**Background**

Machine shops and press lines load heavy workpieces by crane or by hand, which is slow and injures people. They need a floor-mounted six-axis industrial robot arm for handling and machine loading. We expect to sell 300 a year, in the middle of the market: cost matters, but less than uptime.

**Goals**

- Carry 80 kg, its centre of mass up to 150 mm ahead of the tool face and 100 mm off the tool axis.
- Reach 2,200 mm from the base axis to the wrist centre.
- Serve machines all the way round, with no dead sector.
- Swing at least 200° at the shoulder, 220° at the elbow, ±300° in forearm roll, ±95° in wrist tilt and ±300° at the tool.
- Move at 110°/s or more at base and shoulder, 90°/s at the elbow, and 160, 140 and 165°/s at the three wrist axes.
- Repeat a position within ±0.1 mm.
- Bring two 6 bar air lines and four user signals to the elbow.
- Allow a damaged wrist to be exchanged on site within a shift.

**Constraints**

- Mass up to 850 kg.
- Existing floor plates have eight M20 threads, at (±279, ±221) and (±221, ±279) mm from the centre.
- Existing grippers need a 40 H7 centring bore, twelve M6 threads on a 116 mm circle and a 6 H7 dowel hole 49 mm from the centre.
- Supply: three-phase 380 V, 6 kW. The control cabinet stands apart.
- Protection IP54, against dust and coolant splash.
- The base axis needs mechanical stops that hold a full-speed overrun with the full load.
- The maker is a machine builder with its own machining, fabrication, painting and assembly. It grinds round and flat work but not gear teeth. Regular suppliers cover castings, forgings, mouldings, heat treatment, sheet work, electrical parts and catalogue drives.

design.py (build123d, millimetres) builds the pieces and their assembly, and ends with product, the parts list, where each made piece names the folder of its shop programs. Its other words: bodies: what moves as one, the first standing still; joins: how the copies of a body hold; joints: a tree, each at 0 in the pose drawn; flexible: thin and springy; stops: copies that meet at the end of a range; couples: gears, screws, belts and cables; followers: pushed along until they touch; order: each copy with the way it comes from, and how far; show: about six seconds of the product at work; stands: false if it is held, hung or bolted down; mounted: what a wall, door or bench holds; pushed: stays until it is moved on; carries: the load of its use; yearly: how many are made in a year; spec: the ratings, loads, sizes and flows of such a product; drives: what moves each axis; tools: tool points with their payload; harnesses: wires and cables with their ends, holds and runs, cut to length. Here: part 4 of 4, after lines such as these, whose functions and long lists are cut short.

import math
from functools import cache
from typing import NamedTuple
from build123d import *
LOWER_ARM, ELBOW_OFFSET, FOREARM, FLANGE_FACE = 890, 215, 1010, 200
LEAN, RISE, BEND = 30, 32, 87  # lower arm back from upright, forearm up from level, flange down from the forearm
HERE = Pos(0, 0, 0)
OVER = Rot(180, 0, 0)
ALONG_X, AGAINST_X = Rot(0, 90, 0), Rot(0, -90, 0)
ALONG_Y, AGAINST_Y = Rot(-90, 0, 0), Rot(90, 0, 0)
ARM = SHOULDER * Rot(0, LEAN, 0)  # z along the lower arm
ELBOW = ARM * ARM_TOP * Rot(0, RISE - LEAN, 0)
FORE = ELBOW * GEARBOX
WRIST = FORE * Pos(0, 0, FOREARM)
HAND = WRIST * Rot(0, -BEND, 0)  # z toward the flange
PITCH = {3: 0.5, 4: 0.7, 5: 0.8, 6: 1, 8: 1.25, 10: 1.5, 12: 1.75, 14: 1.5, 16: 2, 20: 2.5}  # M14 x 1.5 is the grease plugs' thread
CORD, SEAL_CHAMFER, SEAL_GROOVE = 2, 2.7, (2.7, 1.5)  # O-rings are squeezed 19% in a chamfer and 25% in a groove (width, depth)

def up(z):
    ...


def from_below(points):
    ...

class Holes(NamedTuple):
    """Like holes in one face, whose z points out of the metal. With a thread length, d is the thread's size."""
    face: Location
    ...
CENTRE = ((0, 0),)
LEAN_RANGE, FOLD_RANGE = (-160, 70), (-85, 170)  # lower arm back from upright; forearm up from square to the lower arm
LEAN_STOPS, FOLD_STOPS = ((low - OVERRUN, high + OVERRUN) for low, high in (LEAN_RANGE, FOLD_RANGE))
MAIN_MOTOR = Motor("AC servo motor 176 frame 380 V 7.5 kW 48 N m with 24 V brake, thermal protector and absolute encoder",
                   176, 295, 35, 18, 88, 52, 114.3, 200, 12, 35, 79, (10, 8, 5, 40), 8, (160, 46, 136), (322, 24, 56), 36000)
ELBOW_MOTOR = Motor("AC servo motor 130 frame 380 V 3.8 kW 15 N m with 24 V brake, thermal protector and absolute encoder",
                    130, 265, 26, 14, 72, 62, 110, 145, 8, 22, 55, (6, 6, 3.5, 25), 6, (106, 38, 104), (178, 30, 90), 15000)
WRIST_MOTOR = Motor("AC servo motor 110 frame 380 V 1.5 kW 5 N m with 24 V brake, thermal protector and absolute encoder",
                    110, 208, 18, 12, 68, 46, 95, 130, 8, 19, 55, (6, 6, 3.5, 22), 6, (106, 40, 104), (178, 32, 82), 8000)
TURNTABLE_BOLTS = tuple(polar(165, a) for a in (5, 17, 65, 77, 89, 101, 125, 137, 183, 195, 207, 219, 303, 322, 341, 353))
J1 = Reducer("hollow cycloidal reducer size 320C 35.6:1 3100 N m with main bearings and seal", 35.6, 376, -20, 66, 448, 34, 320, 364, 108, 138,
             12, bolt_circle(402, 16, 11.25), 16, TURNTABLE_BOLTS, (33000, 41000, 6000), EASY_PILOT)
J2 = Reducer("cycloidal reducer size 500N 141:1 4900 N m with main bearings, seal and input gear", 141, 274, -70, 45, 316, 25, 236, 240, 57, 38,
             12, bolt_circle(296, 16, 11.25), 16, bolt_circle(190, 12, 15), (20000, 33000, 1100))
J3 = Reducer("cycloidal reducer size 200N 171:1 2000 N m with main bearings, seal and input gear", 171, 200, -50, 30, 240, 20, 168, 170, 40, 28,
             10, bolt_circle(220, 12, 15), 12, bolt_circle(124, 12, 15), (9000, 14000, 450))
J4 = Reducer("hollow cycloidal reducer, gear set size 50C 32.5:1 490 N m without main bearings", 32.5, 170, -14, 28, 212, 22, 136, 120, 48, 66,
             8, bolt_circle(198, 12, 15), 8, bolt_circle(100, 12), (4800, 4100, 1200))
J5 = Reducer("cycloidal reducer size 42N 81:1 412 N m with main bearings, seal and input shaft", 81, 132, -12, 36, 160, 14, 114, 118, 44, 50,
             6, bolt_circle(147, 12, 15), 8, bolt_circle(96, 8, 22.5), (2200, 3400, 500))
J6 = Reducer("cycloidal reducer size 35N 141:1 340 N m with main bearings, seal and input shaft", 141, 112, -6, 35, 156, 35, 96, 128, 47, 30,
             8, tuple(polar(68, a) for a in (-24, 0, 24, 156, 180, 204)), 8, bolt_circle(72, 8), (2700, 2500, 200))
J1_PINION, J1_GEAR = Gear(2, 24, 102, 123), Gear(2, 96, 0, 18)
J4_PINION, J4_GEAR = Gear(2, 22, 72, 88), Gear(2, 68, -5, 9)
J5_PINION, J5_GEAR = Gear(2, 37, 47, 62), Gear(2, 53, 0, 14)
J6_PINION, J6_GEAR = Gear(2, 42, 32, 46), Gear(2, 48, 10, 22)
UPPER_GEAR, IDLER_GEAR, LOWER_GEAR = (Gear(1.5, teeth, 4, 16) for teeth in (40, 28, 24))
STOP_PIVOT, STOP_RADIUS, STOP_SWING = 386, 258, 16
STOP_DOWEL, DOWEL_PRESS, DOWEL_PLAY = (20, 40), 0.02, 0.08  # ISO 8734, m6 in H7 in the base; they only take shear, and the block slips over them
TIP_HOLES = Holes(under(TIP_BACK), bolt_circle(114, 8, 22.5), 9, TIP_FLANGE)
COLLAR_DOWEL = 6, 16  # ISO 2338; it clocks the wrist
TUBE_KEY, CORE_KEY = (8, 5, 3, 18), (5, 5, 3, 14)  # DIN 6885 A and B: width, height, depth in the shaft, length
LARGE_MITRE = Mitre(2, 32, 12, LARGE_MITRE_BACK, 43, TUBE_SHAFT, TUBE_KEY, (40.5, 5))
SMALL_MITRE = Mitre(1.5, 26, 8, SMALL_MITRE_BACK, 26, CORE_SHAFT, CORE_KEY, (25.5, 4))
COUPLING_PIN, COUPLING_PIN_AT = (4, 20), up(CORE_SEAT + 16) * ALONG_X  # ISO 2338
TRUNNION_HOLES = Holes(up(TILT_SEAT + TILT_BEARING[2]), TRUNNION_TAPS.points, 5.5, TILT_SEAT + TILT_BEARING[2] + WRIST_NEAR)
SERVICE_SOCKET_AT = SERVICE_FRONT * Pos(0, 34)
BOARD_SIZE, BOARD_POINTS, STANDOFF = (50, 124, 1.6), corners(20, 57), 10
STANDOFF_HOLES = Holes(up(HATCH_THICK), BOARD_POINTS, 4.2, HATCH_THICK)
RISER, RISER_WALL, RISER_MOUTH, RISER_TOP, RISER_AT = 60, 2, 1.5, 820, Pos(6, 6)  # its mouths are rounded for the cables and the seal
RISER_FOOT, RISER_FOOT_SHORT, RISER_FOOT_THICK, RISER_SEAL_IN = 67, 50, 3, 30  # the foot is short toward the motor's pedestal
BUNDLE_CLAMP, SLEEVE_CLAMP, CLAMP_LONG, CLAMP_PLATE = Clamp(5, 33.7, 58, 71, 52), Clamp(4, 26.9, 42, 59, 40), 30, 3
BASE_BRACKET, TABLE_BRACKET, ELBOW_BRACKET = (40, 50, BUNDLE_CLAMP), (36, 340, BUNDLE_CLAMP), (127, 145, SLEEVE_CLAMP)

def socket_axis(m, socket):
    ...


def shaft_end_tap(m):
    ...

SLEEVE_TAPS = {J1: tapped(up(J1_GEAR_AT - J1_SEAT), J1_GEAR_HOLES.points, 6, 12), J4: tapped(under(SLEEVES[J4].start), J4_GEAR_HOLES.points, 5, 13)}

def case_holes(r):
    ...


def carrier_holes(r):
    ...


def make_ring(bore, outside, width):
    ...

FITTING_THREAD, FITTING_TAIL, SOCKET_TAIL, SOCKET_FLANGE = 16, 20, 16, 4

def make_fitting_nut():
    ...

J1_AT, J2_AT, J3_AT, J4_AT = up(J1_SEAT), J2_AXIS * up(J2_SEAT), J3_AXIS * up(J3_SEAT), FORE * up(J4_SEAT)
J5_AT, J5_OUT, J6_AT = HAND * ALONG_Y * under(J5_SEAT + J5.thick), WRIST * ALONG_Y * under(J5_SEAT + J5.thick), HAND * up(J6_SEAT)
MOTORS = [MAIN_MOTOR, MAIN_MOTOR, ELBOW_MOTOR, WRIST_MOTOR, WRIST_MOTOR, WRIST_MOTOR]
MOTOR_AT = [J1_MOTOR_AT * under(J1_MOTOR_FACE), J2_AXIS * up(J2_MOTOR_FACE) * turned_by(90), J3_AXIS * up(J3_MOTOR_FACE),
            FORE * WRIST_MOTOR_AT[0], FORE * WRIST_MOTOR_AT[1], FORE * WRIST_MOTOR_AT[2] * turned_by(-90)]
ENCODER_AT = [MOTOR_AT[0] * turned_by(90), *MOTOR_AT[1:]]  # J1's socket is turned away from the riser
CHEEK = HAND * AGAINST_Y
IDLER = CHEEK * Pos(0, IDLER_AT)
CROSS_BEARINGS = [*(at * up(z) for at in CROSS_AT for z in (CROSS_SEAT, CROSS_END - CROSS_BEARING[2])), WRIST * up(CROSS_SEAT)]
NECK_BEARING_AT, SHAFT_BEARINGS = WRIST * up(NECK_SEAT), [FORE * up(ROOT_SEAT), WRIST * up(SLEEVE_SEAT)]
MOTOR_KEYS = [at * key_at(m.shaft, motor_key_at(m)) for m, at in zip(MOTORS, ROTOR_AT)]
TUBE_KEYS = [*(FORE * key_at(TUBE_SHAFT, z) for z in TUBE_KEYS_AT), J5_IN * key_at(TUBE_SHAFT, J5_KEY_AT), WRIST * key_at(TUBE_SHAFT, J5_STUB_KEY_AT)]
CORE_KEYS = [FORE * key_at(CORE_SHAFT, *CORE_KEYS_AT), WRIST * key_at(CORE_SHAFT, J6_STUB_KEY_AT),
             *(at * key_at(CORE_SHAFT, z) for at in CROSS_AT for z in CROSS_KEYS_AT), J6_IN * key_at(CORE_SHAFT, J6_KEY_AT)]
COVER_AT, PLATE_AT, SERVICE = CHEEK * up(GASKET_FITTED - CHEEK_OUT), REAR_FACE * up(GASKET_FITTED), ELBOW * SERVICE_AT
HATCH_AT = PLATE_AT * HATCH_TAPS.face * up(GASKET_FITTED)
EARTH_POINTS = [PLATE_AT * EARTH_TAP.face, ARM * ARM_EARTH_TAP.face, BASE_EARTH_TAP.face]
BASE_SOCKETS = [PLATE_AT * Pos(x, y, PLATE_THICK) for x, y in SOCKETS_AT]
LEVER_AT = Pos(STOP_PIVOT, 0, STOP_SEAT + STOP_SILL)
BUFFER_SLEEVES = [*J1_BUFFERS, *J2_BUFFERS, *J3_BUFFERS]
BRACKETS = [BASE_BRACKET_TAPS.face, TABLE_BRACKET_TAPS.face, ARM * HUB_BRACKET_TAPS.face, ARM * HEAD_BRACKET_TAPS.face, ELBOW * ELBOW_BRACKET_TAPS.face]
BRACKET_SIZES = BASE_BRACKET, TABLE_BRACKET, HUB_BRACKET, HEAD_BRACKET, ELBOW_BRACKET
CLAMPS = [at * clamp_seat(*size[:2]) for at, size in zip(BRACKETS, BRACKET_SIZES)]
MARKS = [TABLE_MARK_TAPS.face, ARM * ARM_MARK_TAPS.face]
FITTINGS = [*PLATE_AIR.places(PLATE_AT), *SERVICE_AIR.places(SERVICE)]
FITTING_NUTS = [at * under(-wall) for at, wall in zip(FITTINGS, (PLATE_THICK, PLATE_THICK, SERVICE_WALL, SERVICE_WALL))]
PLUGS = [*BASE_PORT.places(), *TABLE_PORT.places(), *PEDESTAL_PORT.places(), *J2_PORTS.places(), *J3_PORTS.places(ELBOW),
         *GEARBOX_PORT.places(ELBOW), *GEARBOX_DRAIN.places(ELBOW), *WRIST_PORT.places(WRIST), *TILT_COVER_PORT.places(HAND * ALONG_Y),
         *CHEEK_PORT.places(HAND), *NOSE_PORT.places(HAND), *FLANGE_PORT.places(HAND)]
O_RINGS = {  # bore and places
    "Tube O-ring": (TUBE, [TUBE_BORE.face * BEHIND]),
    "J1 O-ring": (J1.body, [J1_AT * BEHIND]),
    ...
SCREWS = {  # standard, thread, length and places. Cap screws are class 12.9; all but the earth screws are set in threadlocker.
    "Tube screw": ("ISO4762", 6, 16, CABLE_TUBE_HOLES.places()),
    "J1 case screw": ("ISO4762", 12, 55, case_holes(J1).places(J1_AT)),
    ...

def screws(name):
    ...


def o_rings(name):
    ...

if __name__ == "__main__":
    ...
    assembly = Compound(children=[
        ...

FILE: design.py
        *[at * make_fitting_nut() for at in FITTING_NUTS],  # Fitting nut
        *[at * OVER * make_ring(3, 4.2, STANDOFF) for at in STANDOFF_HOLES.places(HATCH_AT)],  # Standoff
        *o_rings("Tube O-ring"),  # Tube O-ring
        *o_rings("J1 O-ring"),  # J1 O-ring
        *o_rings("J2 O-ring"),  # J2 O-ring
        *o_rings("J3 O-ring"),  # J3 O-ring
        *o_rings("J4 O-ring"),  # J4 O-ring
        *o_rings("J4 housing O-ring"),  # J4 housing O-ring
        *o_rings("J5 O-ring"),  # J5 O-ring
        *o_rings("J6 O-ring"),  # J6 O-ring
        *o_rings("Main motor O-ring"),  # Main motor O-ring
        *o_rings("Elbow motor O-ring"),  # Elbow motor O-ring
        *o_rings("Wrist motor O-ring"),  # Wrist motor O-ring
        *o_rings("Trunnion O-ring"),  # Trunnion O-ring
        *o_rings("Sleeve O-ring"),  # Sleeve O-ring
        *o_rings("J1 face O-ring"),  # J1 face O-ring
        *o_rings("J2 face O-ring"),  # J2 face O-ring
        *o_rings("J3 face O-ring"),  # J3 face O-ring
        *o_rings("J5 face O-ring"),  # J5 face O-ring
        *o_rings("J6 face O-ring"),  # J6 face O-ring
        *screws("Tube screw"),  # Tube screw
        *screws("J1 case screw"),  # J1 case screw
        *screws("J1 gear screw"),  # J1 gear screw
        *screws("Turntable screw"),  # Turntable screw
        *screws("J2 case screw"),  # J2 case screw
        *screws("Hub screw"),  # Hub screw
        *screws("J3 case screw"),  # J3 case screw
        *screws("Head screw"),  # Head screw
        *screws("J4 case screw"),  # J4 case screw
        *screws("Forearm screw"),  # Forearm screw
        *screws("J4 gear screw"),  # J4 gear screw
        *screws("Collar screw"),  # Collar screw
        *screws("Trunnion screw"),  # Trunnion screw
        *screws("J5 carrier screw"),  # J5 carrier screw
        *screws("J5 case screw"),  # J5 case screw
        *screws("J6 case screw"),  # J6 case screw
        *screws("Flange screw"),  # Flange screw
        *screws("Cover screw"),  # Cover screw
        *screws("Main motor screw"),  # Main motor screw
        *screws("Elbow motor screw"),  # Elbow motor screw
        *screws("Wrist motor screw"),  # Wrist motor screw
        *screws("J1 end screw"),  # J1 end screw
        *screws("J2 end screw"),  # J2 end screw
        *screws("J3 end screw"),  # J3 end screw
        *screws("J4 end screw"),  # J4 end screw
        *screws("Pinion screw"),  # Pinion screw
        *screws("Cross shaft screw"),  # Cross shaft screw
        *screws("Idler screw"),  # Idler screw
        *screws("Large set screw"),  # Large set screw
        *screws("Small set screw"),  # Small set screw
        *screws("Shroud screw"),  # Shroud screw
        *screws("Stop block screw"),  # Stop block screw
        *screws("Buffer screw"),  # Buffer screw
        *screws("Plate screw"),  # Plate screw
        *screws("Hatch screw"),  # Hatch screw
        *screws("Socket screw"),  # Socket screw
        *screws("Earth screw"),  # Earth screw
        *screws("Bracket screw"),  # Bracket screw
        *screws("Long clamp screw"),  # Long clamp screw
        *screws("Clamp screw"),  # Clamp screw
        *screws("Riser screw"),  # Riser screw
        *screws("Service screw"),  # Service screw
        *screws("Service socket screw"),  # Service socket screw
        *screws("Board screw"),  # Board screw
        *screws("Mark screw"),  # Mark screw
    ])


# ================================================================ product
def point(frame, x=0, y=0, z=0):
    return list((frame * Pos(x, y, z)).position)


def way(frame, x=0, y=0, z=1):
    return list(((frame * Pos(x, y, z)).position - frame.position).normalized())


def move(frame, length, *direction):
    return [length * v for v in way(frame, *direction)]


def of(name, *numbers):
    """Copies of a piece: those numbered, or all of a screw or O-ring, or the only one."""
    count = len((SCREWS | O_RINGS).get(name, [[HERE]])[-1])
    return [f"{name}-{n}" for n in numbers or range(1, count + 1)]


def every(*names):
    return [copy for name in names for copy in of(name)]


def made(name, material, finish):
    return {name: {"folder": name.lower().replace(" ", "_"), "material": material, "finish": finish}}


def female(*patterns):
    return [{"male": False, "d": h.d, "pitch": PITCH[h.d], "from": point(at), "to": point(at, z=-h.thread)} for h in patterns if h.thread for at in h.places()]


def male(d, length):
    return [{"male": True, "d": d, "pitch": PITCH[d], "from": [0, 0, 0], "to": [0, 0, -length]}]


def reducer_pieces(axis, r):
    holes = [case_holes(r)], [carrier_holes(r)], [SLEEVE_TAPS[r]] if r in SLEEVE_TAPS else []
    return {f"{axis} {part}": {"bought": r.name, "material": "steel", "finish": finish, "grams": grams, "threads": female(*taps)}
            for part, finish, grams, taps in zip(("case", "carrier", "input"), (WHITE, WHITE if r == J6 else "steel", "steel"), r.grams, holes)}


def motor_pieces(size, m):
    parts = {"housing": (BLACK, 0.25), "stator": ("copper", 0.38), "brake": ("steel", 0.12), "encoder": (BLACK, 0.03), "rotor": ("steel", 0.22)}
    pieces = {f"{size} motor {part}": {"bought": m.name, "material": "steel", "finish": finish, "grams": round(share * m.grams)} for part, (finish, share) in parts.items()}
    pieces[f"{size} motor rotor"]["threads"] = female(shaft_end_tap(m))
    return pieces | {f"{size} motor key": key_piece(m.key)}


def key_piece(key):
    return {"bought": f"parallel key DIN 6885 {'B' if key == CORE_KEY else 'A'} {key[0]}x{key[1]}x{key[3]}", "material": "steel", "finish": "steel"}


def mitre_piece(g):
    return {"bought": f"hardened mitre bevel gear, module {g.module}, {g.teeth} teeth, bore {g.bore} with keyway", "material": "steel", "finish": "steel", "threads": female(g.tap)}


def bearing_pieces(name, bought):
    return {f"{name} bearing {ring}": {"bought": bought, "material": "steel", "finish": "steel"} for ring in ("inner", "outer")}


def bearing(name, n=1):
    return [f"{name} bearing inner-{n}", f"{name} bearing outer-{n}"]


MOTOR_COPIES = [("Main", 1), ("Main", 2), ("Elbow", 1), ("Wrist", 1), ("Wrist", 2), ("Wrist", 3)]
PINION_COPIES = [("J1 pinion-1", "J1 end screw-1"), ("J2 input-1", "J2 end screw-1"), ("J3 input-1", "J3 end screw-1"),
                 ("J4 pinion-1", "J4 end screw-1"), ("J5 pinion-1", "Pinion screw-1"), ("J6 pinion-1", "Pinion screw-2")]


def motor(axis, part):
    size, n = MOTOR_COPIES[axis - 1]
    return f"{size} motor {part}-{n}"


def motor_screws(axis):
    size, n = MOTOR_COPIES[axis - 1]
    return of(f"{size} motor screw", *range(4 * n - 3, 4 * n + 1))


def motor_case(*axes):
    return [copy for axis in axes for copy in (*(motor(axis, part) for part in ("housing", "stator", "brake", "encoder", "O-ring")), *motor_screws(axis))]


def hinge(name, on, moves, frame, *limits):
    return {"name": name, "type": "hinge", "on": on, "moves": moves, "at": point(frame), "axis": way(frame)} | ({"range": list(limits)} if limits else {})


def geared(follows, drive, ratio, follower, driver, **more):
    return {"follows": follows, "drive": drive, "ratio": ratio, "between": [follower, driver], **more}


def put(copies, frame=None, travel=60, **more):
    """The copies come in against the frame's z."""
    return {"put": [copies] if isinstance(copies, str) else copies} | ({"from": way(frame), "travel": travel} if frame else {}) | more


def drive_in(name, *numbers, **more):
    _, d, length, places = SCREWS[name]
    return put(of(name, *numbers), places[numbers[0] - 1 if numbers else 0], length + 3 * d, **more)


def group(name, *steps):
    return {"group": name, "steps": list(steps)}


def fit_motor(axis):
    at, (pinion, screw) = MOTOR_AT[axis - 1], PINION_COPIES[axis - 1]
    return [group(f"motor {axis}", put([motor(axis, part) for part in ("housing", "stator", "brake", "encoder", "rotor")]),
                  put(motor(axis, "key"), MOTOR_KEYS[axis - 1]), put(pinion, at, 90), put(screw, at, 90)),
            put(motor(axis, "O-ring"), at * OVER), put(f"@motor {axis}", at * OVER, 160), put(motor_screws(axis), at * OVER)]


def plugs(*numbers):
    return [*of("Plug ring", *numbers), *of("Grease plug", *numbers)]


def fit_plug(n):
    return [put(copy, PLUGS[n - 1], 30) for copy in plugs(n)]


def fit_air(n):
    return [put(f"Air fitting-{n}", FITTINGS[n - 1], 30), put(f"Fitting nut-{n}", FITTING_NUTS[n - 1], 25)]


def clamp_screws(n):
    return ("Long clamp screw", 2 * n - 1, 2 * n) if n <= 2 else ("Clamp screw", 2 * n - 5, 2 * n - 4)


def clamp_set(n):
    """A bracket, its clamp and their screws."""
    return [f"{BRACKET_NAMES[n - 1]} bracket-1", CLAMP_COPIES[n - 1], *of("Bracket screw", 2 * n - 1, 2 * n), *of(*clamp_screws(n))]


def fit_bracket(n):
    return [put(clamp_set(n)[0], BRACKETS[n - 1], 20), drive_in("Bracket screw", 2 * n - 1, 2 * n)]


def fit_clamp(n):
    return [put(CLAMP_COPIES[n - 1], CLAMPS[n - 1] * ALONG_X, 20), drive_in(*clamp_screws(n))]


def fit_earth(n):
    return [put(f"Earth lock washer-{n}", EARTH_POINTS[n - 1]), drive_in("Earth screw", n)]


def buffer_set(copy, n):
    return [copy, f"Buffer sleeve-{n}", f"Buffer screw-{n}"]


def fit_buffer(copy, n):
    at = BUFFER_SLEEVES[n - 1]
    return [put(copy, at, 30), put(f"Buffer sleeve-{n}", at, 30), drive_in("Buffer screw", n)]


def cross_shaft_group(n):
    return group(f"cross shaft {n}", put(f"Cross shaft-{n}"), put(bearing("Cross", 2 * n - 1), CHEEK * OVER), put(bearing("Cross", 2 * n), CHEEK),
                 put(f"Small shim-{n + 1}", CHEEK * OVER), put(f"Spacer-{n}", CHEEK), put(of("Small key", 2 * n + 1, 2 * n + 2), CORE_KEYS[2 * n]))


WHITE, BLACK, BLUE, IRON, GEAR_STEEL = "#eeeeee paint", "#303032 paint", "#2f6fc0 paint", "ductile iron", "case-hardening steel 16MnCr5"
BRACKET_NAMES = "Base", "Turntable", "Hub", "Head", "Elbow"
CLAMP_COPIES = [*of("Bundle clamp", 1, 2), *of("Sleeve clamp", 1, 2, 3)]
FORWARD, BACKWARD = FORE, FORE * OVER
UNDER_SHOULDER = 9, 10, 11
SEALING_WASHERS = of("Sealing washer", *range(1, len(TRUNNION_HOLES.points) + 1))

# Wiring. The cabinet (3 x 380 V, 10.8 A) holds the fuses, the six drives, the 24 V supply and the stop circuit, which cuts the drives and drops the brakes.
#   Power socket:  U, V, W and PE of each drive (J1 14 A, J2 21 A, J3 9 A, J4 to J6 3.5 A) to each motor's large socket; J1 and J2 by sheathed single cores.
#                  PE to the base, the connector plate, the signal socket and the lower arm. Turntable and elbow are earthed through their motors' flanges.
#   Signal socket: each drive's 24 V brake output (1 A) to the motor's large socket; 5 V (0.15 A) and the data pair of its encoder input, which also
#                  reads the thermal protector, in one screened cable to the small socket; four user signals to the elbow's potted socket.
#                  Each screen goes through on a pin of its own.
#   Battery board: 3.6 V backup for the six encoders, fused, which joins their cables at the signal socket.
#   Air:           two 8 mm lines from the connector plate to the elbow.
# Over its cores' insulation every cable has a polyurethane jacket that runs unbroken from the base into its own hole of a plug's gland; the trunk's sleeve only takes wear.
# None is thicker than 8, so all bear 250 degrees a metre, and they hang loose and greased along 0.7 m of J1's axis.
# The harness goes in and out from above: the base sockets' modules (34 x 15) pass the riser one by one with their contacts, and then clip into their frames.
MOTOR_WIRES = (4, 14), (6, 21), (1.5, 9), *3 * [(0.75, 3.5)]  # mm2, amps
POWER_CORES, BRAKE_CORES = (("U", "brown"), ("V", "black"), ("W", "grey"), ("PE", "green-yellow")), (("BRAKE+", "red"), ("BRAKE-", "blue"))
SIGNAL_CORES = (("+5V", "red", 0.15), ("0V", "black", 0.15), ("DATA+", "blue", 0.02), ("DATA-", "violet", 0.02), ("BAT", "orange", 0.01), ("GND", "white", 0.01))
POWER_EXITS = [way(ALONG_Y), way(ALONG_X), way(ELBOW, 0, 0, 1), way(ELBOW, -1, 0.9, 0), way(ELBOW, -0.6, 1, 0), way(ELBOW, 0, 0, -1)]
SIGNAL_EXITS = [way(ALONG_Y), way(OVER), *POWER_EXITS[2:]]


def clamped(n):
    at = CLAMPS[n - 1]
    return {"by": CLAMP_COPIES[n - 1], "at": point(at, BRACKET_SIZES[n - 1][2].high / 2), "along": way(at)}


def motor_plug(axis, socket, kind, exits):
    m = MOTORS[axis - 1]
    part, places = ("encoder", ENCODER_AT) if socket[0] > m.length else ("housing", MOTOR_AT)
    mouth = places[axis - 1] * socket_axis(m, socket) * up(socket[2])
    return {"on": motor(axis, part), "by": kind, "at": point(mouth), "out": way(mouth),
            "exit": exits[axis - 1], "keyed": f"cut to length and marked J{axis}"}


def base_plug(n, name, poles, amps):
    return {"on": name, "by": f"heavy-duty {poles}", "amps": amps, "at": point(BASE_SOCKETS[n], z=-SOCKET_TAIL), "out": way(AGAINST_X), "row": way(ALONG_Y),
            "fitted_in_place": True}


def earth_lug(n, *out):
    at = EARTH_POINTS[n - 1]
    return {"on": f"Earth screw-{n}", "by": "ring M6", "at": point(at), "out": way(at, *out), "row": way(at)}


def motor_cables(axis):
    mm2, amps = MOTOR_WIRES[axis - 1]
    power = [[net if net == "PE" else f"{net}{axis}", str(4 * axis - 4 + k), str(k), colour, amps * (net != "PE")] for k, (net, colour) in enumerate(POWER_CORES, 1)]
    brake = [[f"{net}{axis}", str(38 + 2 * axis + k), str(4 + k), colour, 1] for k, (net, colour) in enumerate(BRAKE_CORES, 1)]
    return [*({"kind": f"{len(cores)}x{mm2} PTFE torsion robot cable 600 V", "from": "power", "to": f"m{axis}", "cores": cores}
              for cores in ([[core] for core in power] if MOTORS[axis - 1] == MAIN_MOTOR else [power])),
            {"kind": "2x0.5 torsion robot cable 600 V", "from": "signal", "to": f"m{axis}", "cores": brake}]


def screen(n, pin):
    return [f"SCREEN{n}", str(52 + n), str(pin), "screen", 0]


def encoder_cable(axis):
    return {"kind": "6x0.14 screened twisted-pair torsion robot cable", "from": "signal", "to": f"e{axis}",
            "cores": [*([net if net in ("+5V", "0V", "GND") else f"{net}{axis}", str(6 * axis - 6 + k), str(k), colour, load]
                        for k, (net, colour, load) in enumerate(SIGNAL_CORES, 1)), screen(axis, 7)]}


def covered(cover, *via):
    return {"via": list(via), "cover": cover}


TRUNK = "grey sleeve"
HARNESS = {
    "name": "Arm harness",
    "after": "Pivot screw-1",
    "ends": {"power": base_plug(0, "Power socket-1", 28, 40), "signal": base_plug(1, "Signal socket-1", 72, 10), "battery": {"board": "Battery board-1", "ref": "J1"},
             "earth": earth_lug(1, 0, 1, 0), "arm earth": earth_lug(2, 1, 0, 0), "base earth": earth_lug(3, 0, 1, 0),
             **{f"m{axis}": motor_plug(axis, m.power, "M40 6" if m == MAIN_MOTOR else "M23 6", POWER_EXITS) for axis, m in enumerate(MOTORS, 1)},
             **{f"e{axis}": motor_plug(axis, m.signal, "M17 8", SIGNAL_EXITS) for axis, m in enumerate(MOTORS, 1)},
             "user": {"on": "Service socket-1", "by": "mould", "at": point(SERVICE * SERVICE_SOCKET_AT, z=-SOCKET_TAIL), "out": way(BACKWARD)},
             **{f"air{n}": {"on": f"Air fitting-{n}", "by": "fitting", "at": point(at, z=-FITTING_TAIL), "out": way(at * OVER)} for n, at in enumerate(FITTINGS, 1)}},
    "holds": {**{name: clamped(n) for n, name in enumerate(("base", "table", "hub", "head", "elbow"), 1)},
              "riser": {"by": "Riser seal-1", "at": point(RISER_AT, z=RISER_TOP - RISER_SEAL_IN / 2), "along": way(HERE)},
              "foot": {"tie": "Turntable bracket-1", "at": point(BRACKETS[1], TABLE_BRACKET[0] + 10, 0, 120), "along": way(HERE)},
              "split": {"at": [-110, -170, 442], "along": [-0.3, -1, 0]}, "fork": {"at": point(ELBOW, 30, 0, 240), "along": way(ELBOW)}},
    "runs": [covered("ties", "power", 190, "base"), covered("ties", "signal", 190, "base"), ["air1", 245, "base"], ["air2", 245, "base"],
             ["battery", 200, "signal"], ["earth", 150, [440, 80, 150], [380, 58, 158], "power"], ["base earth", 215, [425, -70, 110], [370, -25, 155], "power"],
             ["base", 1000, [130, 10, 60], [55, 4, 34], [2, 0, 95], [0, 0, 230], [2, 2, 410], [6, 6, 600], "riser"],
             covered("ties", "riser", 300, [67, 36, 898], "table"),
             covered("ties", "table", 235, [160, 30, 655], "m1"), ["riser", 235, [40, 0, 870], [80, -40, 830], "e1"],
             covered("ties", "table", 215, "foot"), covered("ties", "foot", 535, [90, 105, 445], [10, 110, 440], [-75, 50, 440], [-95, -60, 442], "split"),
             covered("ties", "split", 185, "m2"), ["split", 380, [-170, -380, 530], "e2"],
             covered(TRUNK, "table", 1120, [160, 190, 590], [110, 440, 610], [-150, 510, 650], "hub"),
             ["hub", 210, point(ARM, -20, 200, 5), point(ARM, -55, 200, -30), "arm earth"],
             covered(TRUNK, "hub", 1040, point(ARM, 0, 172, 80), point(ARM, 0, 165, 220), point(ARM, 0, 195, 460), point(ARM, 0, 216, 790), "head"),
             covered(TRUNK, "head", 785, point(ELBOW, -8, 425, 70), point(ELBOW, -30, 470, 220), point(ELBOW, -62, 375, 382), "elbow"),
             covered("ties", "elbow", 215, point(ELBOW, -55, 160, 419), "m4"), ["elbow", 275, point(ELBOW, -55, 160, 415), point(ELBOW, -10, 110, 400), "e4"],
             covered("ties", "elbow", 332, point(ELBOW, -45, 64, 418), "m5"), ["elbow", 365, point(ELBOW, 30, 64, 400), "e5"],
             covered("ties", "elbow", 460, point(ELBOW, 34, 64, 425), point(ELBOW, 34, 0, 350), "fork"),
             covered("ties", "fork", 365, point(ELBOW, 100, 5, 150), point(ELBOW, 165, -20, 130), "m3"), ["fork", 425, point(ELBOW, 100, 5, 160), point(ELBOW, 170, -60, 140), "e3"],
             covered("ties", "fork", 415, point(ELBOW, 20, -10, 85), "m6"), ["fork", 385, point(ELBOW, 50, -10, 85), "e6"],
             *(["elbow", length, point(ELBOW, -88, 171, 440), point(SERVICE, 35, 80, 30), end] for end, length in (("user", 300), ("air3", 330), ("air4", 372)))],
    "wires": [*(["PE", f"power.{pin}", f"{end}.1", "4 mm2 green-yellow PTFE flex 600 V"] for pin, end in ((25, "earth"), (26, "arm earth"), (27, "base earth"))),
              ["PE", "power.28", "signal.72", "1.5 mm2 green-yellow PTFE flex 600 V"],
              *(wire for n in range(1, 7) for wire in ([f"BAT{n}", f"battery.{2 * n - 1}", f"signal.{6 * n - 1}", "AWG26 orange", 0.01],
                                                       ["GND", f"battery.{2 * n}", f"signal.{6 * n}", "AWG26 white", 0.01]))],
    "cables": [*(cable for axis in range(1, 7) for cable in (*motor_cables(axis), encoder_cable(axis))),
               {"kind": "4x0.25 screened torsion robot cable", "from": "signal", "to": "user",
                "cores": [*([f"USER{k}", str(36 + k), str(k), colour, 1] for k, colour in enumerate(("brown", "white", "blue", "black"), 1)), screen(7, 5)]},
               *({"kind": "PU hose 8x5", "d": 8, "from": f"air{n}", "to": f"air{n + 2}"} for n in (1, 2))],
}

product = {
    "name": "Six-axis industrial robot, 80 kg",
    "yearly": 300,
    "pieces": {
        **made("Base", IRON, WHITE), **made("Turntable", IRON, WHITE), **made("Lower arm", IRON, WHITE), **made("Elbow housing", IRON, WHITE),
        **made("Forearm", IRON, WHITE), **made("Wrist body", IRON, WHITE), **made("Tilting housing", IRON, WHITE),

        **made("Tool flange", "steel C45", "blackened steel"), **made("Gear cover", "aluminium 6061-T6", BLUE),
        **made("J5 cover", "aluminium 6061-T6", WHITE), **made("J4 shroud", "aluminium 6061-T6", WHITE), **made("Cable tube", "steel C45", "steel"),
        **{k: v for name in ("J1 gear", "J4 gear", "J5 gear", "J6 gear", "J1 pinion", "J4 pinion", "J5 pinion", "J6 pinion", "Upper gear", "Idler gear", "Lower gear")
           for k, v in made(name, GEAR_STEEL, "steel").items()},
        **made("J5 shaft", "hardened shaft steel", "steel"), **made("J6 shaft", "hardened shaft steel", "steel"),
        **made("J5 stub shaft", GEAR_STEEL, "steel"), **made("J6 stub shaft", GEAR_STEEL, "steel"),
        **made("J5 coupling", "alloy steel 42CrMo4", "steel"), **made("J6 coupling", "alloy steel 42CrMo4", "steel"),
        **made("J4 bearing housing", "steel C45", WHITE), **made("Riser", "mild steel S235", WHITE), **made("Riser foot", "mild steel S235", WHITE),
        **made("J4 inner shim", "spring steel", "steel"), **made("J4 outer shim", "spring steel", "steel"),
        **made("Cross shaft", "alloy steel 42CrMo4", "steel"), **made("Trunnion", "alloy steel 42CrMo4", "steel"), **made("Idler pin", "alloy steel 42CrMo4", "steel"),
        **made("Neck sleeve", "steel C45", "steel"), **made("Spacer", "steel C45", "steel"), **made("Tube bush", "acetal (POM)", "black plastic"),
        **made("Stop block", "alloy steel 42CrMo4", WHITE), **made("Stop lever", "alloy steel 42CrMo4", WHITE), **made("Stop pin", "alloy steel 42CrMo4", WHITE),
        **{k: v for name in ("Stop", "J2", "J3") for k, v in made(f"{name} buffer", "TPU", "#e6e6e6 plastic").items()},
        **{k: v for name in ("Cover", "Plate", "Hatch") for k, v in made(f"{name} gasket", "rubber NBR", "black rubber").items()},
        **made("Connector plate", "mild steel S235", WHITE), **made("Battery hatch", "mild steel S235", WHITE), **made("Service bracket", "mild steel S235", WHITE),
        **{k: v for name in ("Base", "Turntable", "Hub", "Head", "Elbow") for k, v in made(f"{name} bracket", "structural steel S355", "zinc steel").items()},
        **made("Zero mark", "aluminium 5052-H32", "aluminium"), **made("Battery board", "FR4", "green plastic"),
        **reducer_pieces("J1", J1), **reducer_pieces("J2", J2), **reducer_pieces("J3", J3),
        **reducer_pieces("J4", J4), **reducer_pieces("J5", J5), **reducer_pieces("J6", J6),
        **motor_pieces("Main", MAIN_MOTOR), **motor_pieces("Elbow", ELBOW_MOTOR), **motor_pieces("Wrist", WRIST_MOTOR),
        "Large mitre gear": mitre_piece(LARGE_MITRE), "Small mitre gear": mitre_piece(SMALL_MITRE),
        "Large key": key_piece(TUBE_KEY), "Small key": key_piece(CORE_KEY),
        **bearing_pieces("J4", "crossed roller bearing RB12025 120x180x25, preloaded"), **bearing_pieces("Neck", "ball bearing 6306 30x72x19"),
        **bearing_pieces("Shaft", "ball bearing 6906-2RS 30x47x9"), **bearing_pieces("Core", "ball bearing 6902-2RS 15x28x7"),
        **bearing_pieces("Tilt", "ball bearing 6813 C3 65x85x10"), **bearing_pieces("Idler", "BEARING 6001"), **bearing_pieces("Cross", "BEARING 6002"),
        "Needle bearing": {"bought": "drawn cup needle bearing HK1512", "material": "steel", "finish": "steel"},
        "Tail bearing": {"bought": "drawn cup needle bearing HK3012", "material": "steel", "finish": "steel"},
        **{name: {"bought": f"circlip DIN 472 {size}", "material": "spring steel", "finish": "blackened steel", "flexible": True}
           for name, size in (("Circlip", "32x1.2"), ("Root circlip", "47x1.75"), ("Neck circlip", "75x2.5"))},
        "Tilt snap ring": {"bought": "snap ring (circlip) for bores SB 85x2", "material": "spring steel", "finish": "blackened steel", "flexible": True},
        "J5 shaft ring": {"bought": "snap ring (circlip) for shafts SW 30x1.5", "material": "spring steel", "finish": "blackened steel", "flexible": True},
        "J6 shaft ring": {"bought": "circlip DIN 471 15x1", "material": "spring steel", "finish": "blackened steel", "flexible": True},
        "Large shim": {"bought": "shim washers DIN 988 30x42x1, as a stack", "material": "steel", "finish": "steel"},
        "Small shim": {"bought": "shim washers DIN 988 15x21x2, as a stack", "material": "steel", "finish": "steel"},
        "Neck washer": {"bought": "shim washer DIN 988 56x72x1", "material": "steel", "finish": "steel"},
        "Collar dowel": {"bought": f"ISO2338 {COLLAR_DOWEL[0]}x{COLLAR_DOWEL[1]}"},
        "Coupling pin": {"bought": f"ISO2338 {COUPLING_PIN[0]}x{COUPLING_PIN[1]}"},
        "Sealing washer": {"bought": "bonded sealing washer 5.7x9x1", "material": "steel", "finish": "zinc steel"},
        "Buffer sleeve": {"bought": "spacer sleeve 6.2x8x6", "material": "steel", "finish": "zinc steel"},
        "Stop dowel": {"bought": f"hardened dowel pin ISO 8734 {STOP_DOWEL[0]}x{STOP_DOWEL[1]}", "material": "steel", "finish": "steel"},
        "End washer": {"bought": "washer DIN 7349 6.4x17x3", "material": "steel", "finish": "steel"},
        "Earth lock washer": {"bought": "serrated lock washer DIN 6798 A 6.4", "material": "spring steel", "finish": "zinc steel"},
        "Tube seal": {"bought": "rotary shaft seal DIN 3760 A 80x100x10", "material": "rubber NBR", "finish": "black rubber"},
        "J4 seal": {"bought": "rotary shaft seal DIN 3760 A 130x160x12", "material": "rubber NBR", "finish": "black rubber"},
        "Tilt seal": {"bought": "rotary shaft seal DIN 3760 A 70x85x8", "material": "rubber NBR", "finish": "black rubber"},
        "J5 shaft seal": {"bought": "rotary shaft seal DIN 3760 A 30x55x7", "material": "rubber FKM", "finish": "black rubber"},
        "J6 shaft seal": {"bought": "rotary shaft seal 15x21x4", "material": "rubber FKM", "finish": "black rubber"},
        "End cap": {"bought": "sealing end cap VK 32x5", "material": "rubber NBR", "finish": WHITE},
        "Riser seal": {"bought": f"split multi-cable sealing plug with strain relief for a {RISER - 2 * RISER_WALL} bore", "material": "rubber NBR", "finish": "light grey rubber"},
        **{name: {"bought": f"two-part hose clamp DIN 3015-1 group {c.group}, {c.bore} bore, elastomer, with tapped plate", "material": "PP", "finish": "light grey plastic",
                  "grams": grams, "threads": female(c.taps)} for name, c, grams in (("Bundle clamp", BUNDLE_CLAMP, 130), ("Sleeve clamp", SLEEVE_CLAMP, 90))},
        "Plug ring": {"bought": "sealing washer DIN 7603 A 14x18x1.5", "material": "aluminium", "finish": "aluminium"},
        "Grease plug": {"bought": "screw plug DIN 908 M14x1.5", "material": "steel", "finish": "zinc steel", "threads": male(14, 12)},
        "Pivot screw": {"bought": "shoulder screw ISO 7379 20x40 M16", "material": "steel", "finish": "zinc steel", "threads": male(16, 22)},
        "Power socket": {"bought": "modular heavy-duty bulkhead socket 16B, 500 V, 8 poles 40 A and 20 poles 16 A", "material": "aluminium", "finish": "grey paint", "grams": 260},
        "Signal socket": {"bought": "modular heavy-duty bulkhead socket 16B, 72 poles 250 V 10 A", "material": "aluminium", "finish": "grey paint", "grams": 260},
        "Service socket": {"bought": "M17 flange socket, 8 poles, with cap", "material": "aluminium", "finish": BLACK, "grams": 45},
        "Air fitting": {"bought": "push-in bulkhead union for 8 mm hose, M14x1.5", "material": "brass", "finish": "nickel", "threads": male(14, FITTING_THREAD)},
        "Fitting nut": {"bought": "bulkhead lock nut M14x1.5", "material": "brass", "finish": "nickel", "threads": female(Holes(up(4), CENTRE, 14, 4, 4))},
        "Standoff": {"bought": f"STANDOFF M3x{STANDOFF}"},
        **{name: {"bought": f"ORING {bore}x{CORD}", "material": "rubber NBR"} for name, (bore, _) in O_RINGS.items()},
        **{name: {"bought": f"{standard} M{d}x{length}", "finish": "blackened steel" if "motor" in name or "socket" in name else "zinc steel"}
           for name, (standard, d, length, _) in SCREWS.items()},
    },
    "bodies": {
        "base": ["Base-1"],
        "stop lever": ["Stop lever-1", *buffer_set("Stop buffer-1", 1), *buffer_set("Stop buffer-2", 2)],
        "turntable": [*every("Turntable", "J1 carrier", "J1 face O-ring", "Turntable screw", "Tube seal", "J2 case", "J2 case screw", "J2 O-ring", "Stop pin",
                             "Riser", "Riser foot", "Riser screw", "Riser seal"),
                      *motor_case(1, 2), *clamp_set(2), *buffer_set("J2 buffer-2", 4), "Zero mark-1", *of("Mark screw", 1, 2), *plugs(2, 3, 4, 5)],
        "lower arm": [*every("Lower arm", "J2 carrier", "J3 carrier", "J2 face O-ring", "J3 face O-ring", "Hub screw", "Head screw"), *clamp_set(3), *clamp_set(4),
                      *buffer_set("J2 buffer-1", 3), *buffer_set("J3 buffer-1", 5), *buffer_set("J3 buffer-2", 6),
                      "Earth screw-2", "Earth lock washer-2", "Zero mark-2", *of("Mark screw", 3, 4)],
        "elbow": [*every("Elbow housing", "J3 case", "J3 case screw", "J3 O-ring", "J4 case", "J4 case screw", "J4 O-ring", "J4 shroud", "Shroud screw",
                         "J4 bearing housing", "J4 housing O-ring", "J4 bearing outer", "J4 outer shim", "J4 seal",
                         "Service bracket", "Service screw", "Service socket", "Service socket screw"),
                  *motor_case(3, 4, 5, 6), *clamp_set(5), *of("Air fitting", 3, 4), *of("Fitting nut", 3, 4), *plugs(6, 7, 8, 9)],
        "forearm": [*every("Forearm", "J4 carrier", "Forearm screw", "Wrist body", "Collar screw", "Collar dowel", "Neck sleeve", "Sleeve O-ring", "Neck washer", "Neck bearing outer",
                           "End cap", "J5 carrier", "J5 carrier screw", "Trunnion", "Trunnion screw", "Trunnion O-ring", "J5 face O-ring", "Tilt bearing inner",
                           "J4 bearing inner", "J4 inner shim", "Root circlip", "Neck circlip"),
                    *SEALING_WASHERS, *of("Shaft bearing outer", 1, 2), *of("J5 shaft seal", 1, 2), *of("Cross bearing outer", 1, 2, 5), *of("Circlip", 1, 3), *plugs(10)],
        "hand": [*every("Tilting housing", "J5 case", "J5 cover", "J5 case screw", "J5 O-ring", "J6 case", "J6 case screw", "J6 O-ring", "Gear cover", "Cover gasket", "Cover screw",
                        "Tilt bearing outer", "Tilt seal", "Tilt snap ring", "Idler pin", "Idler bearing inner", "Idler screw"), *of("Cross bearing outer", 3, 4), "Circlip-2", "End washer-3", *plugs(11, 12, 13)],
        "flange": [*every("Tool flange", "J6 carrier", "J6 face O-ring", "Flange screw"), *plugs(14)],
        "J1 centre gear": every("J1 gear", "J1 input", "J1 gear screw"),
        "J4 centre gear": every("J4 gear", "J4 input", "J4 gear screw", "Tail bearing"),
        "J5 shaft": [*every("J5 shaft", "J5 gear", "J5 coupling", "J5 stub shaft", "Neck bearing inner", "Core bearing outer"), "Large mitre gear-1",
                     *of("J5 shaft ring", *range(1, 9)), *of("Large shim", 1, 2), *of("Shaft bearing inner", 1, 2),
                     *of("Large key", 1, 2, 4), *of("Large set screw", 1, 2, 4), *of("Needle bearing", 1, 2), *of("J6 shaft seal", 1, 2)],
        "J5 input": ["J5 input-1", "Large mitre gear-2", "Large key-3", "Large set screw-3"],
        "J6 shaft": [*every("J6 shaft", "J6 gear", "J6 coupling", "Coupling pin", "J6 stub shaft", "Core bearing inner"), "Small mitre gear-1", "Small shim-1", "Cross bearing inner-5",
                     *of("J6 shaft ring", *range(1, 6)), *of("Small key", 1, 2), *of("Small set screw", 1, 2)],
        **{f"{name.lower()} cross shaft": [f"Cross shaft-{n}", f"{name} gear-1", f"Small mitre gear-{n + 1}", f"Small set screw-{n + 2}", f"End washer-{n}", f"Cross shaft screw-{n}",
                  *of("Small key", 2 * n + 1, 2 * n + 2), f"Small shim-{n + 1}", f"Spacer-{n}", *of("Cross bearing inner", 2 * n - 1, 2 * n)]
           for n, name in ((1, "Upper"), (2, "Lower"))},
        "idler": ["Idler gear-1", "Idler bearing outer-1"],
        "J6 input": ["J6 input-1", "Small mitre gear-4", "Small key-7", "Small set screw-5"],
        **{f"J{axis} rotor": [motor(axis, "rotor"), motor(axis, "key"), *PINION_COPIES[axis - 1]] for axis in range(1, 7)},
    },
    # The locating bearings grip the long shafts by the minus tolerance of their bores, which are drawn at size
    "joins": [[a, b, "press"] for a, b in (
        ("Shaft bearing inner-1", "J5 shaft-1"), ("Shaft bearing inner-2", "J5 stub shaft-1"), ("Core bearing inner-1", "J6 shaft-1"),
        ("J6 coupling-1", "J6 shaft-1"), ("Coupling pin-1", "J6 shaft-1"), ("J4 seal-1", "J4 bearing housing-1"),
        ("Neck bearing inner-1", "J5 stub shaft-1"), ("Cross bearing inner-5", "J6 stub shaft-1"), ("Tail bearing-1", "J4 gear-1"), ("End cap-1", "Wrist body-1"),
        ("J5 shaft seal-1", "Forearm-1"), ("J5 shaft seal-2", "Neck sleeve-1"), ("J6 shaft seal-1", "J5 shaft-1"), ("J6 shaft seal-2", "J5 stub shaft-1"),
        ("Stop pin-1", "Turntable-1"), *((dowel, "Base-1") for dowel in of("Stop dowel", 1, 2)),
        ("Collar dowel-1", "Wrist body-1"), ("Tube bush-1", "Cable tube-1"), ("Tube bush-2", "Cable tube-1"), ("Riser seal-1", "Riser-1"),
        ("Tilt bearing inner-1", "Trunnion-1"), ("Idler bearing outer-1", "Idler gear-1"),
        ("Tube seal-1", "Turntable-1"), ("Tilt seal-1", "Tilting housing-1"), ("Needle bearing-1", "J5 shaft-1"), ("Needle bearing-2", "J5 stub shaft-1"),
        *((f"Cross bearing inner-{n}", f"Cross shaft-{(n + 1) // 2}") for n in range(1, 5)), *((f"Standoff-{n}", "Battery hatch-1") for n in range(1, 5)))]
    + [["Root circlip-1", "Forearm-1", "snap"],
       ["Riser-1", "Riser foot-1", "weld"]],  # a TIG fillet all round
    # J1, J2 and J3 have buffered stops just past their ranges; the wrist axes are kept in theirs by the controller and the brakes.
    "joints": [
        hinge("J1", "base", "turntable", J1_AT, -180, 180),
        hinge("J2", "turntable", "lower arm", J2_AT * OVER, *(LEAN - lean for lean in LEAN_RANGE[::-1])),
        hinge("J3", "lower arm", "elbow", J3_AT * OVER, *(RISE - LEAN - fold for fold in FOLD_RANGE[::-1])),
        hinge("J4", "elbow", "forearm", J4_AT, -360, 360),
        hinge("J5", "forearm", "hand", J5_AT, -110 - BEND, 110 - BEND),
        hinge("J6", "hand", "flange", J6_AT, -360, 360),
        hinge("stop lever", "base", "stop lever", LEVER_AT, -STOP_SWING, STOP_SWING),
        *(hinge(name, on, name, frame) for name, on, frame in (
            ("J1 centre gear", "turntable", J1_AT), ("J1 rotor", "turntable", MOTOR_AT[0] * OVER), ("J2 rotor", "turntable", MOTOR_AT[1] * OVER),
            ("J3 rotor", "elbow", MOTOR_AT[2] * OVER), ("J4 centre gear", "elbow", J4_AT), ("J4 rotor", "elbow", MOTOR_AT[3]),
            ("J5 rotor", "elbow", MOTOR_AT[4]), ("J6 rotor", "elbow", MOTOR_AT[5]), ("J5 shaft", "forearm", NECK_BEARING_AT), ("J5 input", "forearm", J5_OUT),
            ("J6 shaft", "forearm", CROSS_BEARINGS[4]), ("upper cross shaft", "forearm", CROSS_BEARINGS[0]), ("idler", "hand", IDLER * up(88)),
            ("lower cross shaft", "hand", CROSS_BEARINGS[2]), ("J6 input", "hand", J6_AT))),
    ],
    "stops": [{"joint": "stop lever", "at": STOP_SWING, "between": ["Stop buffer-1", "Stop block-1"]},
              {"joint": "stop lever", "at": -STOP_SWING, "between": ["Stop buffer-2", "Stop block-1"]},
              {"joint": "J2", "at": LEAN - LEAN_STOPS[0], "between": ["J2 buffer-1", "Turntable-1"]},
              {"joint": "J2", "at": LEAN - LEAN_STOPS[1], "between": ["Lower arm-1", "J2 buffer-2"]},
              *({"joint": "J3", "at": RISE - LEAN - fold, "between": ["Elbow housing-1", f"J3 buffer-{n}"]} for n, fold in enumerate(FOLD_STOPS, 1))],
    "followers": [{"joint": "stop lever", "between": ["Stop lever-1", "Stop pin-1"], "pushed": True}],
    # The wrist is a differential: J4 also turns the J5 and J6 rotors, and J5 the J6 rotor. Each couple names its main driver only
    "couples": [
        geared("J1 centre gear", "J1", J1.ratio - 1, "J1 input-1", "J1 carrier-1", unit=True),
        geared("J1 rotor", "J1 centre gear", -J1_GEAR.teeth / J1_PINION.teeth, "J1 pinion-1", "J1 gear-1"),
        geared("J2 rotor", "J2", J2.ratio, "J2 input-1", "J2 carrier-1", unit=True),
        geared("J3 rotor", "J3", -J3.ratio, "J3 input-1", "J3 carrier-1", unit=True),
        geared("J4 centre gear", "J4", J4.ratio, "J4 input-1", "J4 carrier-1", unit=True),
        geared("J4 rotor", "J4 centre gear", -J4_GEAR.teeth / J4_PINION.teeth, "J4 pinion-1", "J4 gear-1"),
        geared("J5 input", "J5", 1 - J5.ratio, "J5 input-1", "J5 case-1", unit=True),
        geared("J5 shaft", "J5 input", -1, "Large mitre gear-1", "Large mitre gear-2"),
        geared("J5 rotor", "J5 shaft", -J5_GEAR.teeth / J5_PINION.teeth, "J5 pinion-1", "J5 gear-1"),
        geared("J6 input", "J6", J6.ratio, "J6 input-1", "J6 carrier-1", unit=True),
        geared("lower cross shaft", "J6 input", -1, "Small mitre gear-3", "Small mitre gear-4"),
        geared("idler", "lower cross shaft", -LOWER_GEAR.teeth / IDLER_GEAR.teeth, "Idler gear-1", "Lower gear-1"),
        geared("upper cross shaft", "idler", -IDLER_GEAR.teeth / UPPER_GEAR.teeth, "Upper gear-1", "Idler gear-1"),
        geared("J6 shaft", "upper cross shaft", -1, "Small mitre gear-1", "Small mitre gear-2"),
        geared("J6 rotor", "J6 shaft", -J6_GEAR.teeth / J6_PINION.teeth, "J6 pinion-1", "J6 gear-1"),
    ],
    # Rated: the smaller of motor x ratio x efficiency and the reducer's or wrist's rating; top speeds are 3000 rpm at the motors.
    # 48 x 138 x 0.8, 48 x 141 x 0.8, 15 x 171 x 0.8, 5 x 100 x 0.8, 5 x 115 x 0.75, 5 x 97 x 0.72
    # The J6 motor turns with J4 as well as with J5
    "drives": [{"joint": f"J{axis}", "by": [motor(axis, "stator"), motor(axis, "rotor")], "rated": rated, "peak": peak, "speed": speed, "brake": True, **more}
               for axis, rated, peak, speed, more in ((1, 3100, 7800, 127.5, {}), (2, 4900, 12250, 127.5, {}), (3, 2000, 5000, 104, {}),
                                                      (4, 400, 1200, 177, {}), (5, 340, 1000, 155, {"with": "J4"}), (6, 330, 850, 187, {"with": "J5"}))],
    "tools": [{"on": "Tool flange-1", "at": point(HAND, z=FLANGE_FACE), "payload_kg": 80}],
    "order": [
        put("Base-1"), put("Tube O-ring-1", HERE), group("cable tube", put("Cable tube-1"), put("Tube bush-1", OVER), put("Tube bush-2", HERE)),
        put("@cable tube", HERE), drive_in("Tube screw"), put("J1 O-ring-1", HERE, 180),
        put(every("J1 case", "J1 carrier", "J1 input"), HERE, 200), drive_in("J1 case screw"), put("J1 gear-1", HERE), drive_in("J1 gear screw"),
        group("turntable", put("Turntable-1"), put("Tube seal-1", OVER, 120), put("J1 face O-ring-1", OVER, 120), put("Stop pin-1", OVER, 90)),
        put("@turntable", HERE, 150), *(put(f"Turntable screw-{n}", path=[[0, 0, 72], [0, -260, 0]]) for n in UNDER_SHOULDER),
        drive_in("Turntable screw", *(n for n in range(1, len(TURNTABLE_BOLTS) + 1) if n not in UNDER_SHOULDER)),
        group("riser", put("Riser foot-1"), put("Riser-1", HERE)), put("@riser", path=[[0, 0, 20], [0, 300, 0]]), drive_in("Riser screw"), *fit_motor(1),
        put("J2 O-ring-1", ALONG_Y), put(every("J2 case", "J2 carrier"), ALONG_Y, 120), drive_in("J2 case screw"), *fit_buffer("J2 buffer-2", 4),
        group("lower arm", put("Lower arm-1"), put(every("J2 face O-ring", "J3 face O-ring"), AGAINST_Y, 80),
              *fit_buffer("J2 buffer-1", 3), *fit_buffer("J3 buffer-1", 5), *fit_buffer("J3 buffer-2", 6)),
        put("@lower arm", ALONG_Y, 120), drive_in("Hub screw"), *fit_motor(2),
        group("elbow", put("Elbow housing-1"), put("J3 O-ring-1", ALONG_Y), put(every("J3 case", "J3 carrier"), ALONG_Y, 120), drive_in("J3 case screw")),
        put("@elbow", AGAINST_Y, 100), drive_in("Head screw"), *fit_motor(3),
        cross_shaft_group(1), cross_shaft_group(2),
        group("trunnion", put("Trunnion-1"), put(bearing("Tilt"), CHEEK), put("Trunnion O-ring-1", CHEEK * OVER), put("@cross shaft 1", CHEEK, 90), put("Circlip-1", CHEEK),
              put("Small mitre gear-2", CHEEK * OVER), drive_in("Small set screw", 3)),
        group("flange", put("Tool flange-1"), put("J6 face O-ring-1", HAND * OVER)),
        group("J6 unit", put(every("J6 case", "J6 carrier", "J6 input")), put("@flange", HAND), drive_in("Flange screw"),
              put("Small key-7", CORE_KEYS[6]), put("Small mitre gear-4", HAND * OVER), drive_in("Small set screw", 5)),
        group("J5 unit", put(every("J5 case", "J5 carrier", "J5 input")), put("Large key-3", path=[move(TUBE_KEYS[2], 4), move(J5_OUT, 40)]),
              put("Large mitre gear-2", J5_OUT), drive_in("Large set screw", 3)),
        # The lip seals pass keyways and grooves on a fitting sleeve.
        group("J6 stub", put("J6 stub shaft-1"), put("J6 shaft ring-4", FORWARD), put("Small key-2", CORE_KEYS[1]), put("Small mitre gear-1", FORWARD),
              drive_in("Small set screw", 2)),
        group("stubs", put("J5 stub shaft-1"), put("J6 shaft seal-2", FORWARD), put("Needle bearing-2", FORWARD),
              put("J5 shaft ring-7", FORWARD, 80), put("Large shim-1", FORWARD, 80), put(bearing("Neck"), FORWARD, 80), put(["Large shim-2", "Neck washer-1"], FORWARD),
              put("Large key-4", TUBE_KEYS[3]), put("Large mitre gear-1", FORWARD), put("J5 shaft ring-8", FORWARD), drive_in("Large set screw", 2), put("@J6 stub", FORWARD, 180)),
        group("neck sleeve", put("Neck sleeve-1"), put("J5 shaft seal-2", FORWARD), put("Sleeve O-ring-1", FORWARD)),
        group("wrist body", put("Wrist body-1"), put("Collar dowel-1", BACKWARD), put("@stubs", BACKWARD, 220), put("@neck sleeve", BACKWARD, 120), put("Neck circlip-1", BACKWARD),
              put("J5 shaft ring-6", BACKWARD, 80), put(bearing("Shaft", 2), BACKWARD, 80), put("J5 shaft ring-5", BACKWARD, 80),
              put("Small shim-1", FORWARD), put(bearing("Cross", 5), FORWARD), put("J6 shaft ring-5", FORWARD), put("Circlip-3", FORWARD), put("End cap-1", FORWARD)),
        group("wrist", put("Tilting housing-1"), put("@cross shaft 2", CHEEK, 110), put("Circlip-2", CHEEK),
              put("Small mitre gear-3", path=[move(ALONG_Y, 20), move(HAND, 80)]), drive_in("Small set screw", 4),
              put("J6 O-ring-1", HAND), put("@J6 unit", HAND), drive_in("J6 case screw"), put("Tilt seal-1", CHEEK * OVER),
              put("@wrist body", BACKWARD, 200), put("@trunnion", CHEEK, 110), put("Tilt snap ring-1", CHEEK), put("J5 face O-ring-1", ALONG_Y),
              put("J5 O-ring-1", ALONG_Y), put("@J5 unit", ALONG_Y, 90), drive_in("J5 carrier screw"), put("J5 O-ring-2", ALONG_Y), put("J5 cover-1", ALONG_Y), drive_in("J5 case screw"),
              put(SEALING_WASHERS, CHEEK), drive_in("Trunnion screw"),  # after the reducer, so that the trunnion has centred itself on its bearing
              put("Idler pin-1", CHEEK), group("idler", put("Idler gear-1"), put(bearing("Idler"), CHEEK)), put("@idler", CHEEK), put(every("Upper gear", "Lower gear"), CHEEK),
              put(of("End washer", 1, 2, 3), CHEEK), drive_in("Cross shaft screw"), drive_in("Idler screw"),
              put("Cover gasket-1", CHEEK), put("Gear cover-1", CHEEK), drive_in("Cover screw")),
        group("J4 gear", put("J4 gear-1"), put("Tail bearing-1", FORWARD)),
        group("core shaft", put("J6 shaft-1"), put("J6 shaft ring-3", FORWARD), put(bearing("Core"), FORWARD), put("J6 coupling-1", FORWARD), put("Coupling pin-1", WRIST * COUPLING_PIN_AT)),
        group("shafts", put("J5 shaft-1"), put("J6 shaft seal-1", BACKWARD), put("Needle bearing-1", BACKWARD), put("J5 shaft ring-4", BACKWARD, 160), put("@core shaft", FORWARD, 700),
              put("Large key-2", TUBE_KEYS[1]), put("J5 coupling-1", FORWARD, 100), drive_in("Large set screw", 4)),
        group("J4 housing", put("J4 bearing housing-1"), put("J4 seal-1", FORWARD)),
        group("forearm", put("Forearm-1"), put("@shafts", FORWARD, 760), put(bearing("Shaft", 1), BACKWARD, 200), put(["J5 shaft ring-3", "Root circlip-1"], BACKWARD, 200),
              put("J5 shaft seal-1", BACKWARD, 200), put("J4 shroud-1", BACKWARD, 200), put("@J4 housing", BACKWARD, 200),
              put(every("J4 inner shim", "J4 outer shim"), BACKWARD, 200), put(bearing("J4"), BACKWARD, 200), put("J4 housing O-ring-1", BACKWARD, 200),
              put(every("J4 case", "J4 carrier", "J4 input"), BACKWARD, 200), drive_in("Forearm screw"), put("@J4 gear", BACKWARD, 100), drive_in("J4 gear screw"),
              put("J5 shaft ring-2", BACKWARD, 80), put("Large key-1", TUBE_KEYS[0]), put("J5 gear-1", BACKWARD), put("J5 shaft ring-1", BACKWARD), drive_in("Large set screw", 1),
              put("J6 shaft ring-2", BACKWARD), put("Small key-1", CORE_KEYS[0]), put("J6 gear-1", BACKWARD), put("J6 shaft ring-1", BACKWARD), drive_in("Small set screw", 1)),
        put("J4 O-ring-1", FORWARD), put("@forearm", FORWARD, 120), drive_in("J4 case screw", aside={"J4 shroud-1": move(FORE, 200)}), *(drive_in("Shroud screw", n) for n in (1, 2, 3)),
        *fit_motor(4), *fit_motor(5), *fit_motor(6), put("@wrist", FORWARD),
        *(put(f"Collar screw-{n}", path=[move(BACKWARD, 30), move(FORE, 80, x, y, 0)]) for n, (x, y) in enumerate(from_below(TIP_HOLES.points), 1)),
        group("service bracket", put("Service bracket-1"), put("Service socket-1", FORWARD), drive_in("Service socket screw"), *fit_air(3), *fit_air(4)),
        put("@service bracket", SERVICE), drive_in("Service screw"), *fit_bracket(3), *fit_bracket(4), *fit_bracket(5),
        put(of("Stop dowel", 1, 2), HERE), put("Stop block-1", HERE), put(of("Stop block screw"), HERE, 120),
        group("stop lever", put("Stop lever-1"), *fit_buffer("Stop buffer-1", 1), *fit_buffer("Stop buffer-2", 2)),
        put("@stop lever", HERE), put("Pivot screw-1", HERE, 80),
        # The harness is laid here, down through the lower arm and the riser into the base; its clamps, seal and earth screws follow it.
        group("base clamp", put("Base bracket-1"), *fit_clamp(1)), put("@base clamp", ALONG_X, 260), drive_in("Bracket screw", 1, 2),
        put("Riser seal-1", HERE), group("table clamp", put("Turntable bracket-1"), *fit_clamp(2)), put("@table clamp", HERE), drive_in("Bracket screw", 3, 4),
        *(step for n in (3, 4, 5) for step in fit_clamp(n)), *fit_earth(2), *fit_earth(3),
        group("connector plate", put("Connector plate-1"), put(["Power socket-1", "Signal socket-1"], ALONG_X), drive_in("Socket screw"),
              *fit_air(1), *fit_air(2), *fit_earth(1)),
        put("Plate gasket-1", ALONG_X), put("@connector plate", ALONG_X, 260), drive_in("Plate screw"),
        group("hatch", put("Battery hatch-1"), put(of("Standoff", 1, 2, 3, 4), ALONG_X), put("Battery board-1", AGAINST_X), drive_in("Board screw")),
        put("Hatch gasket-1", ALONG_X), put("@hatch", ALONG_X), drive_in("Hatch screw"),
        *(step for n in range(1, len(PLUGS) + 1) for step in fit_plug(n)),
        put("Zero mark-1", MARKS[0]), drive_in("Mark screw", 1, 2), put("Zero mark-2", MARKS[1]), drive_in("Mark screw", 3, 4),
    ],
    "show": [{"move": {"J1": 45, "J2": 65, "J3": 20, "J5": -55}, "seconds": 1.5},
             {"move": {"J2": 25, "J3": 0, "J5": 10, "J6": 90}, "seconds": 1},
             {"move": {"J1": -140, "J4": 90, "J6": -90}, "seconds": 2},
             {"move": {"J2": 60, "J3": -15, "J4": 0, "J5": -10}, "seconds": 1},
             {"move": {"J1": 0, "J2": 0, "J3": 0, "J5": 0, "J6": 0}, "seconds": 1.5}],
    "harnesses": [HARNESS],
    "stands": False,
    "mounted": ["Base-1"],
    "carries": [{"on": ["Tool flange-1"], "newtons": 785}],
    "spec": {"grams": 735000, "volts": 380, "watts": 6000, "ip": 54,
             "flows": [{"of": "air", "bar": 6, "in": point(FITTINGS[n], z=10), "out": point(FITTINGS[n + 2], z=10), "bore": 5} for n in (0, 1)]},
}
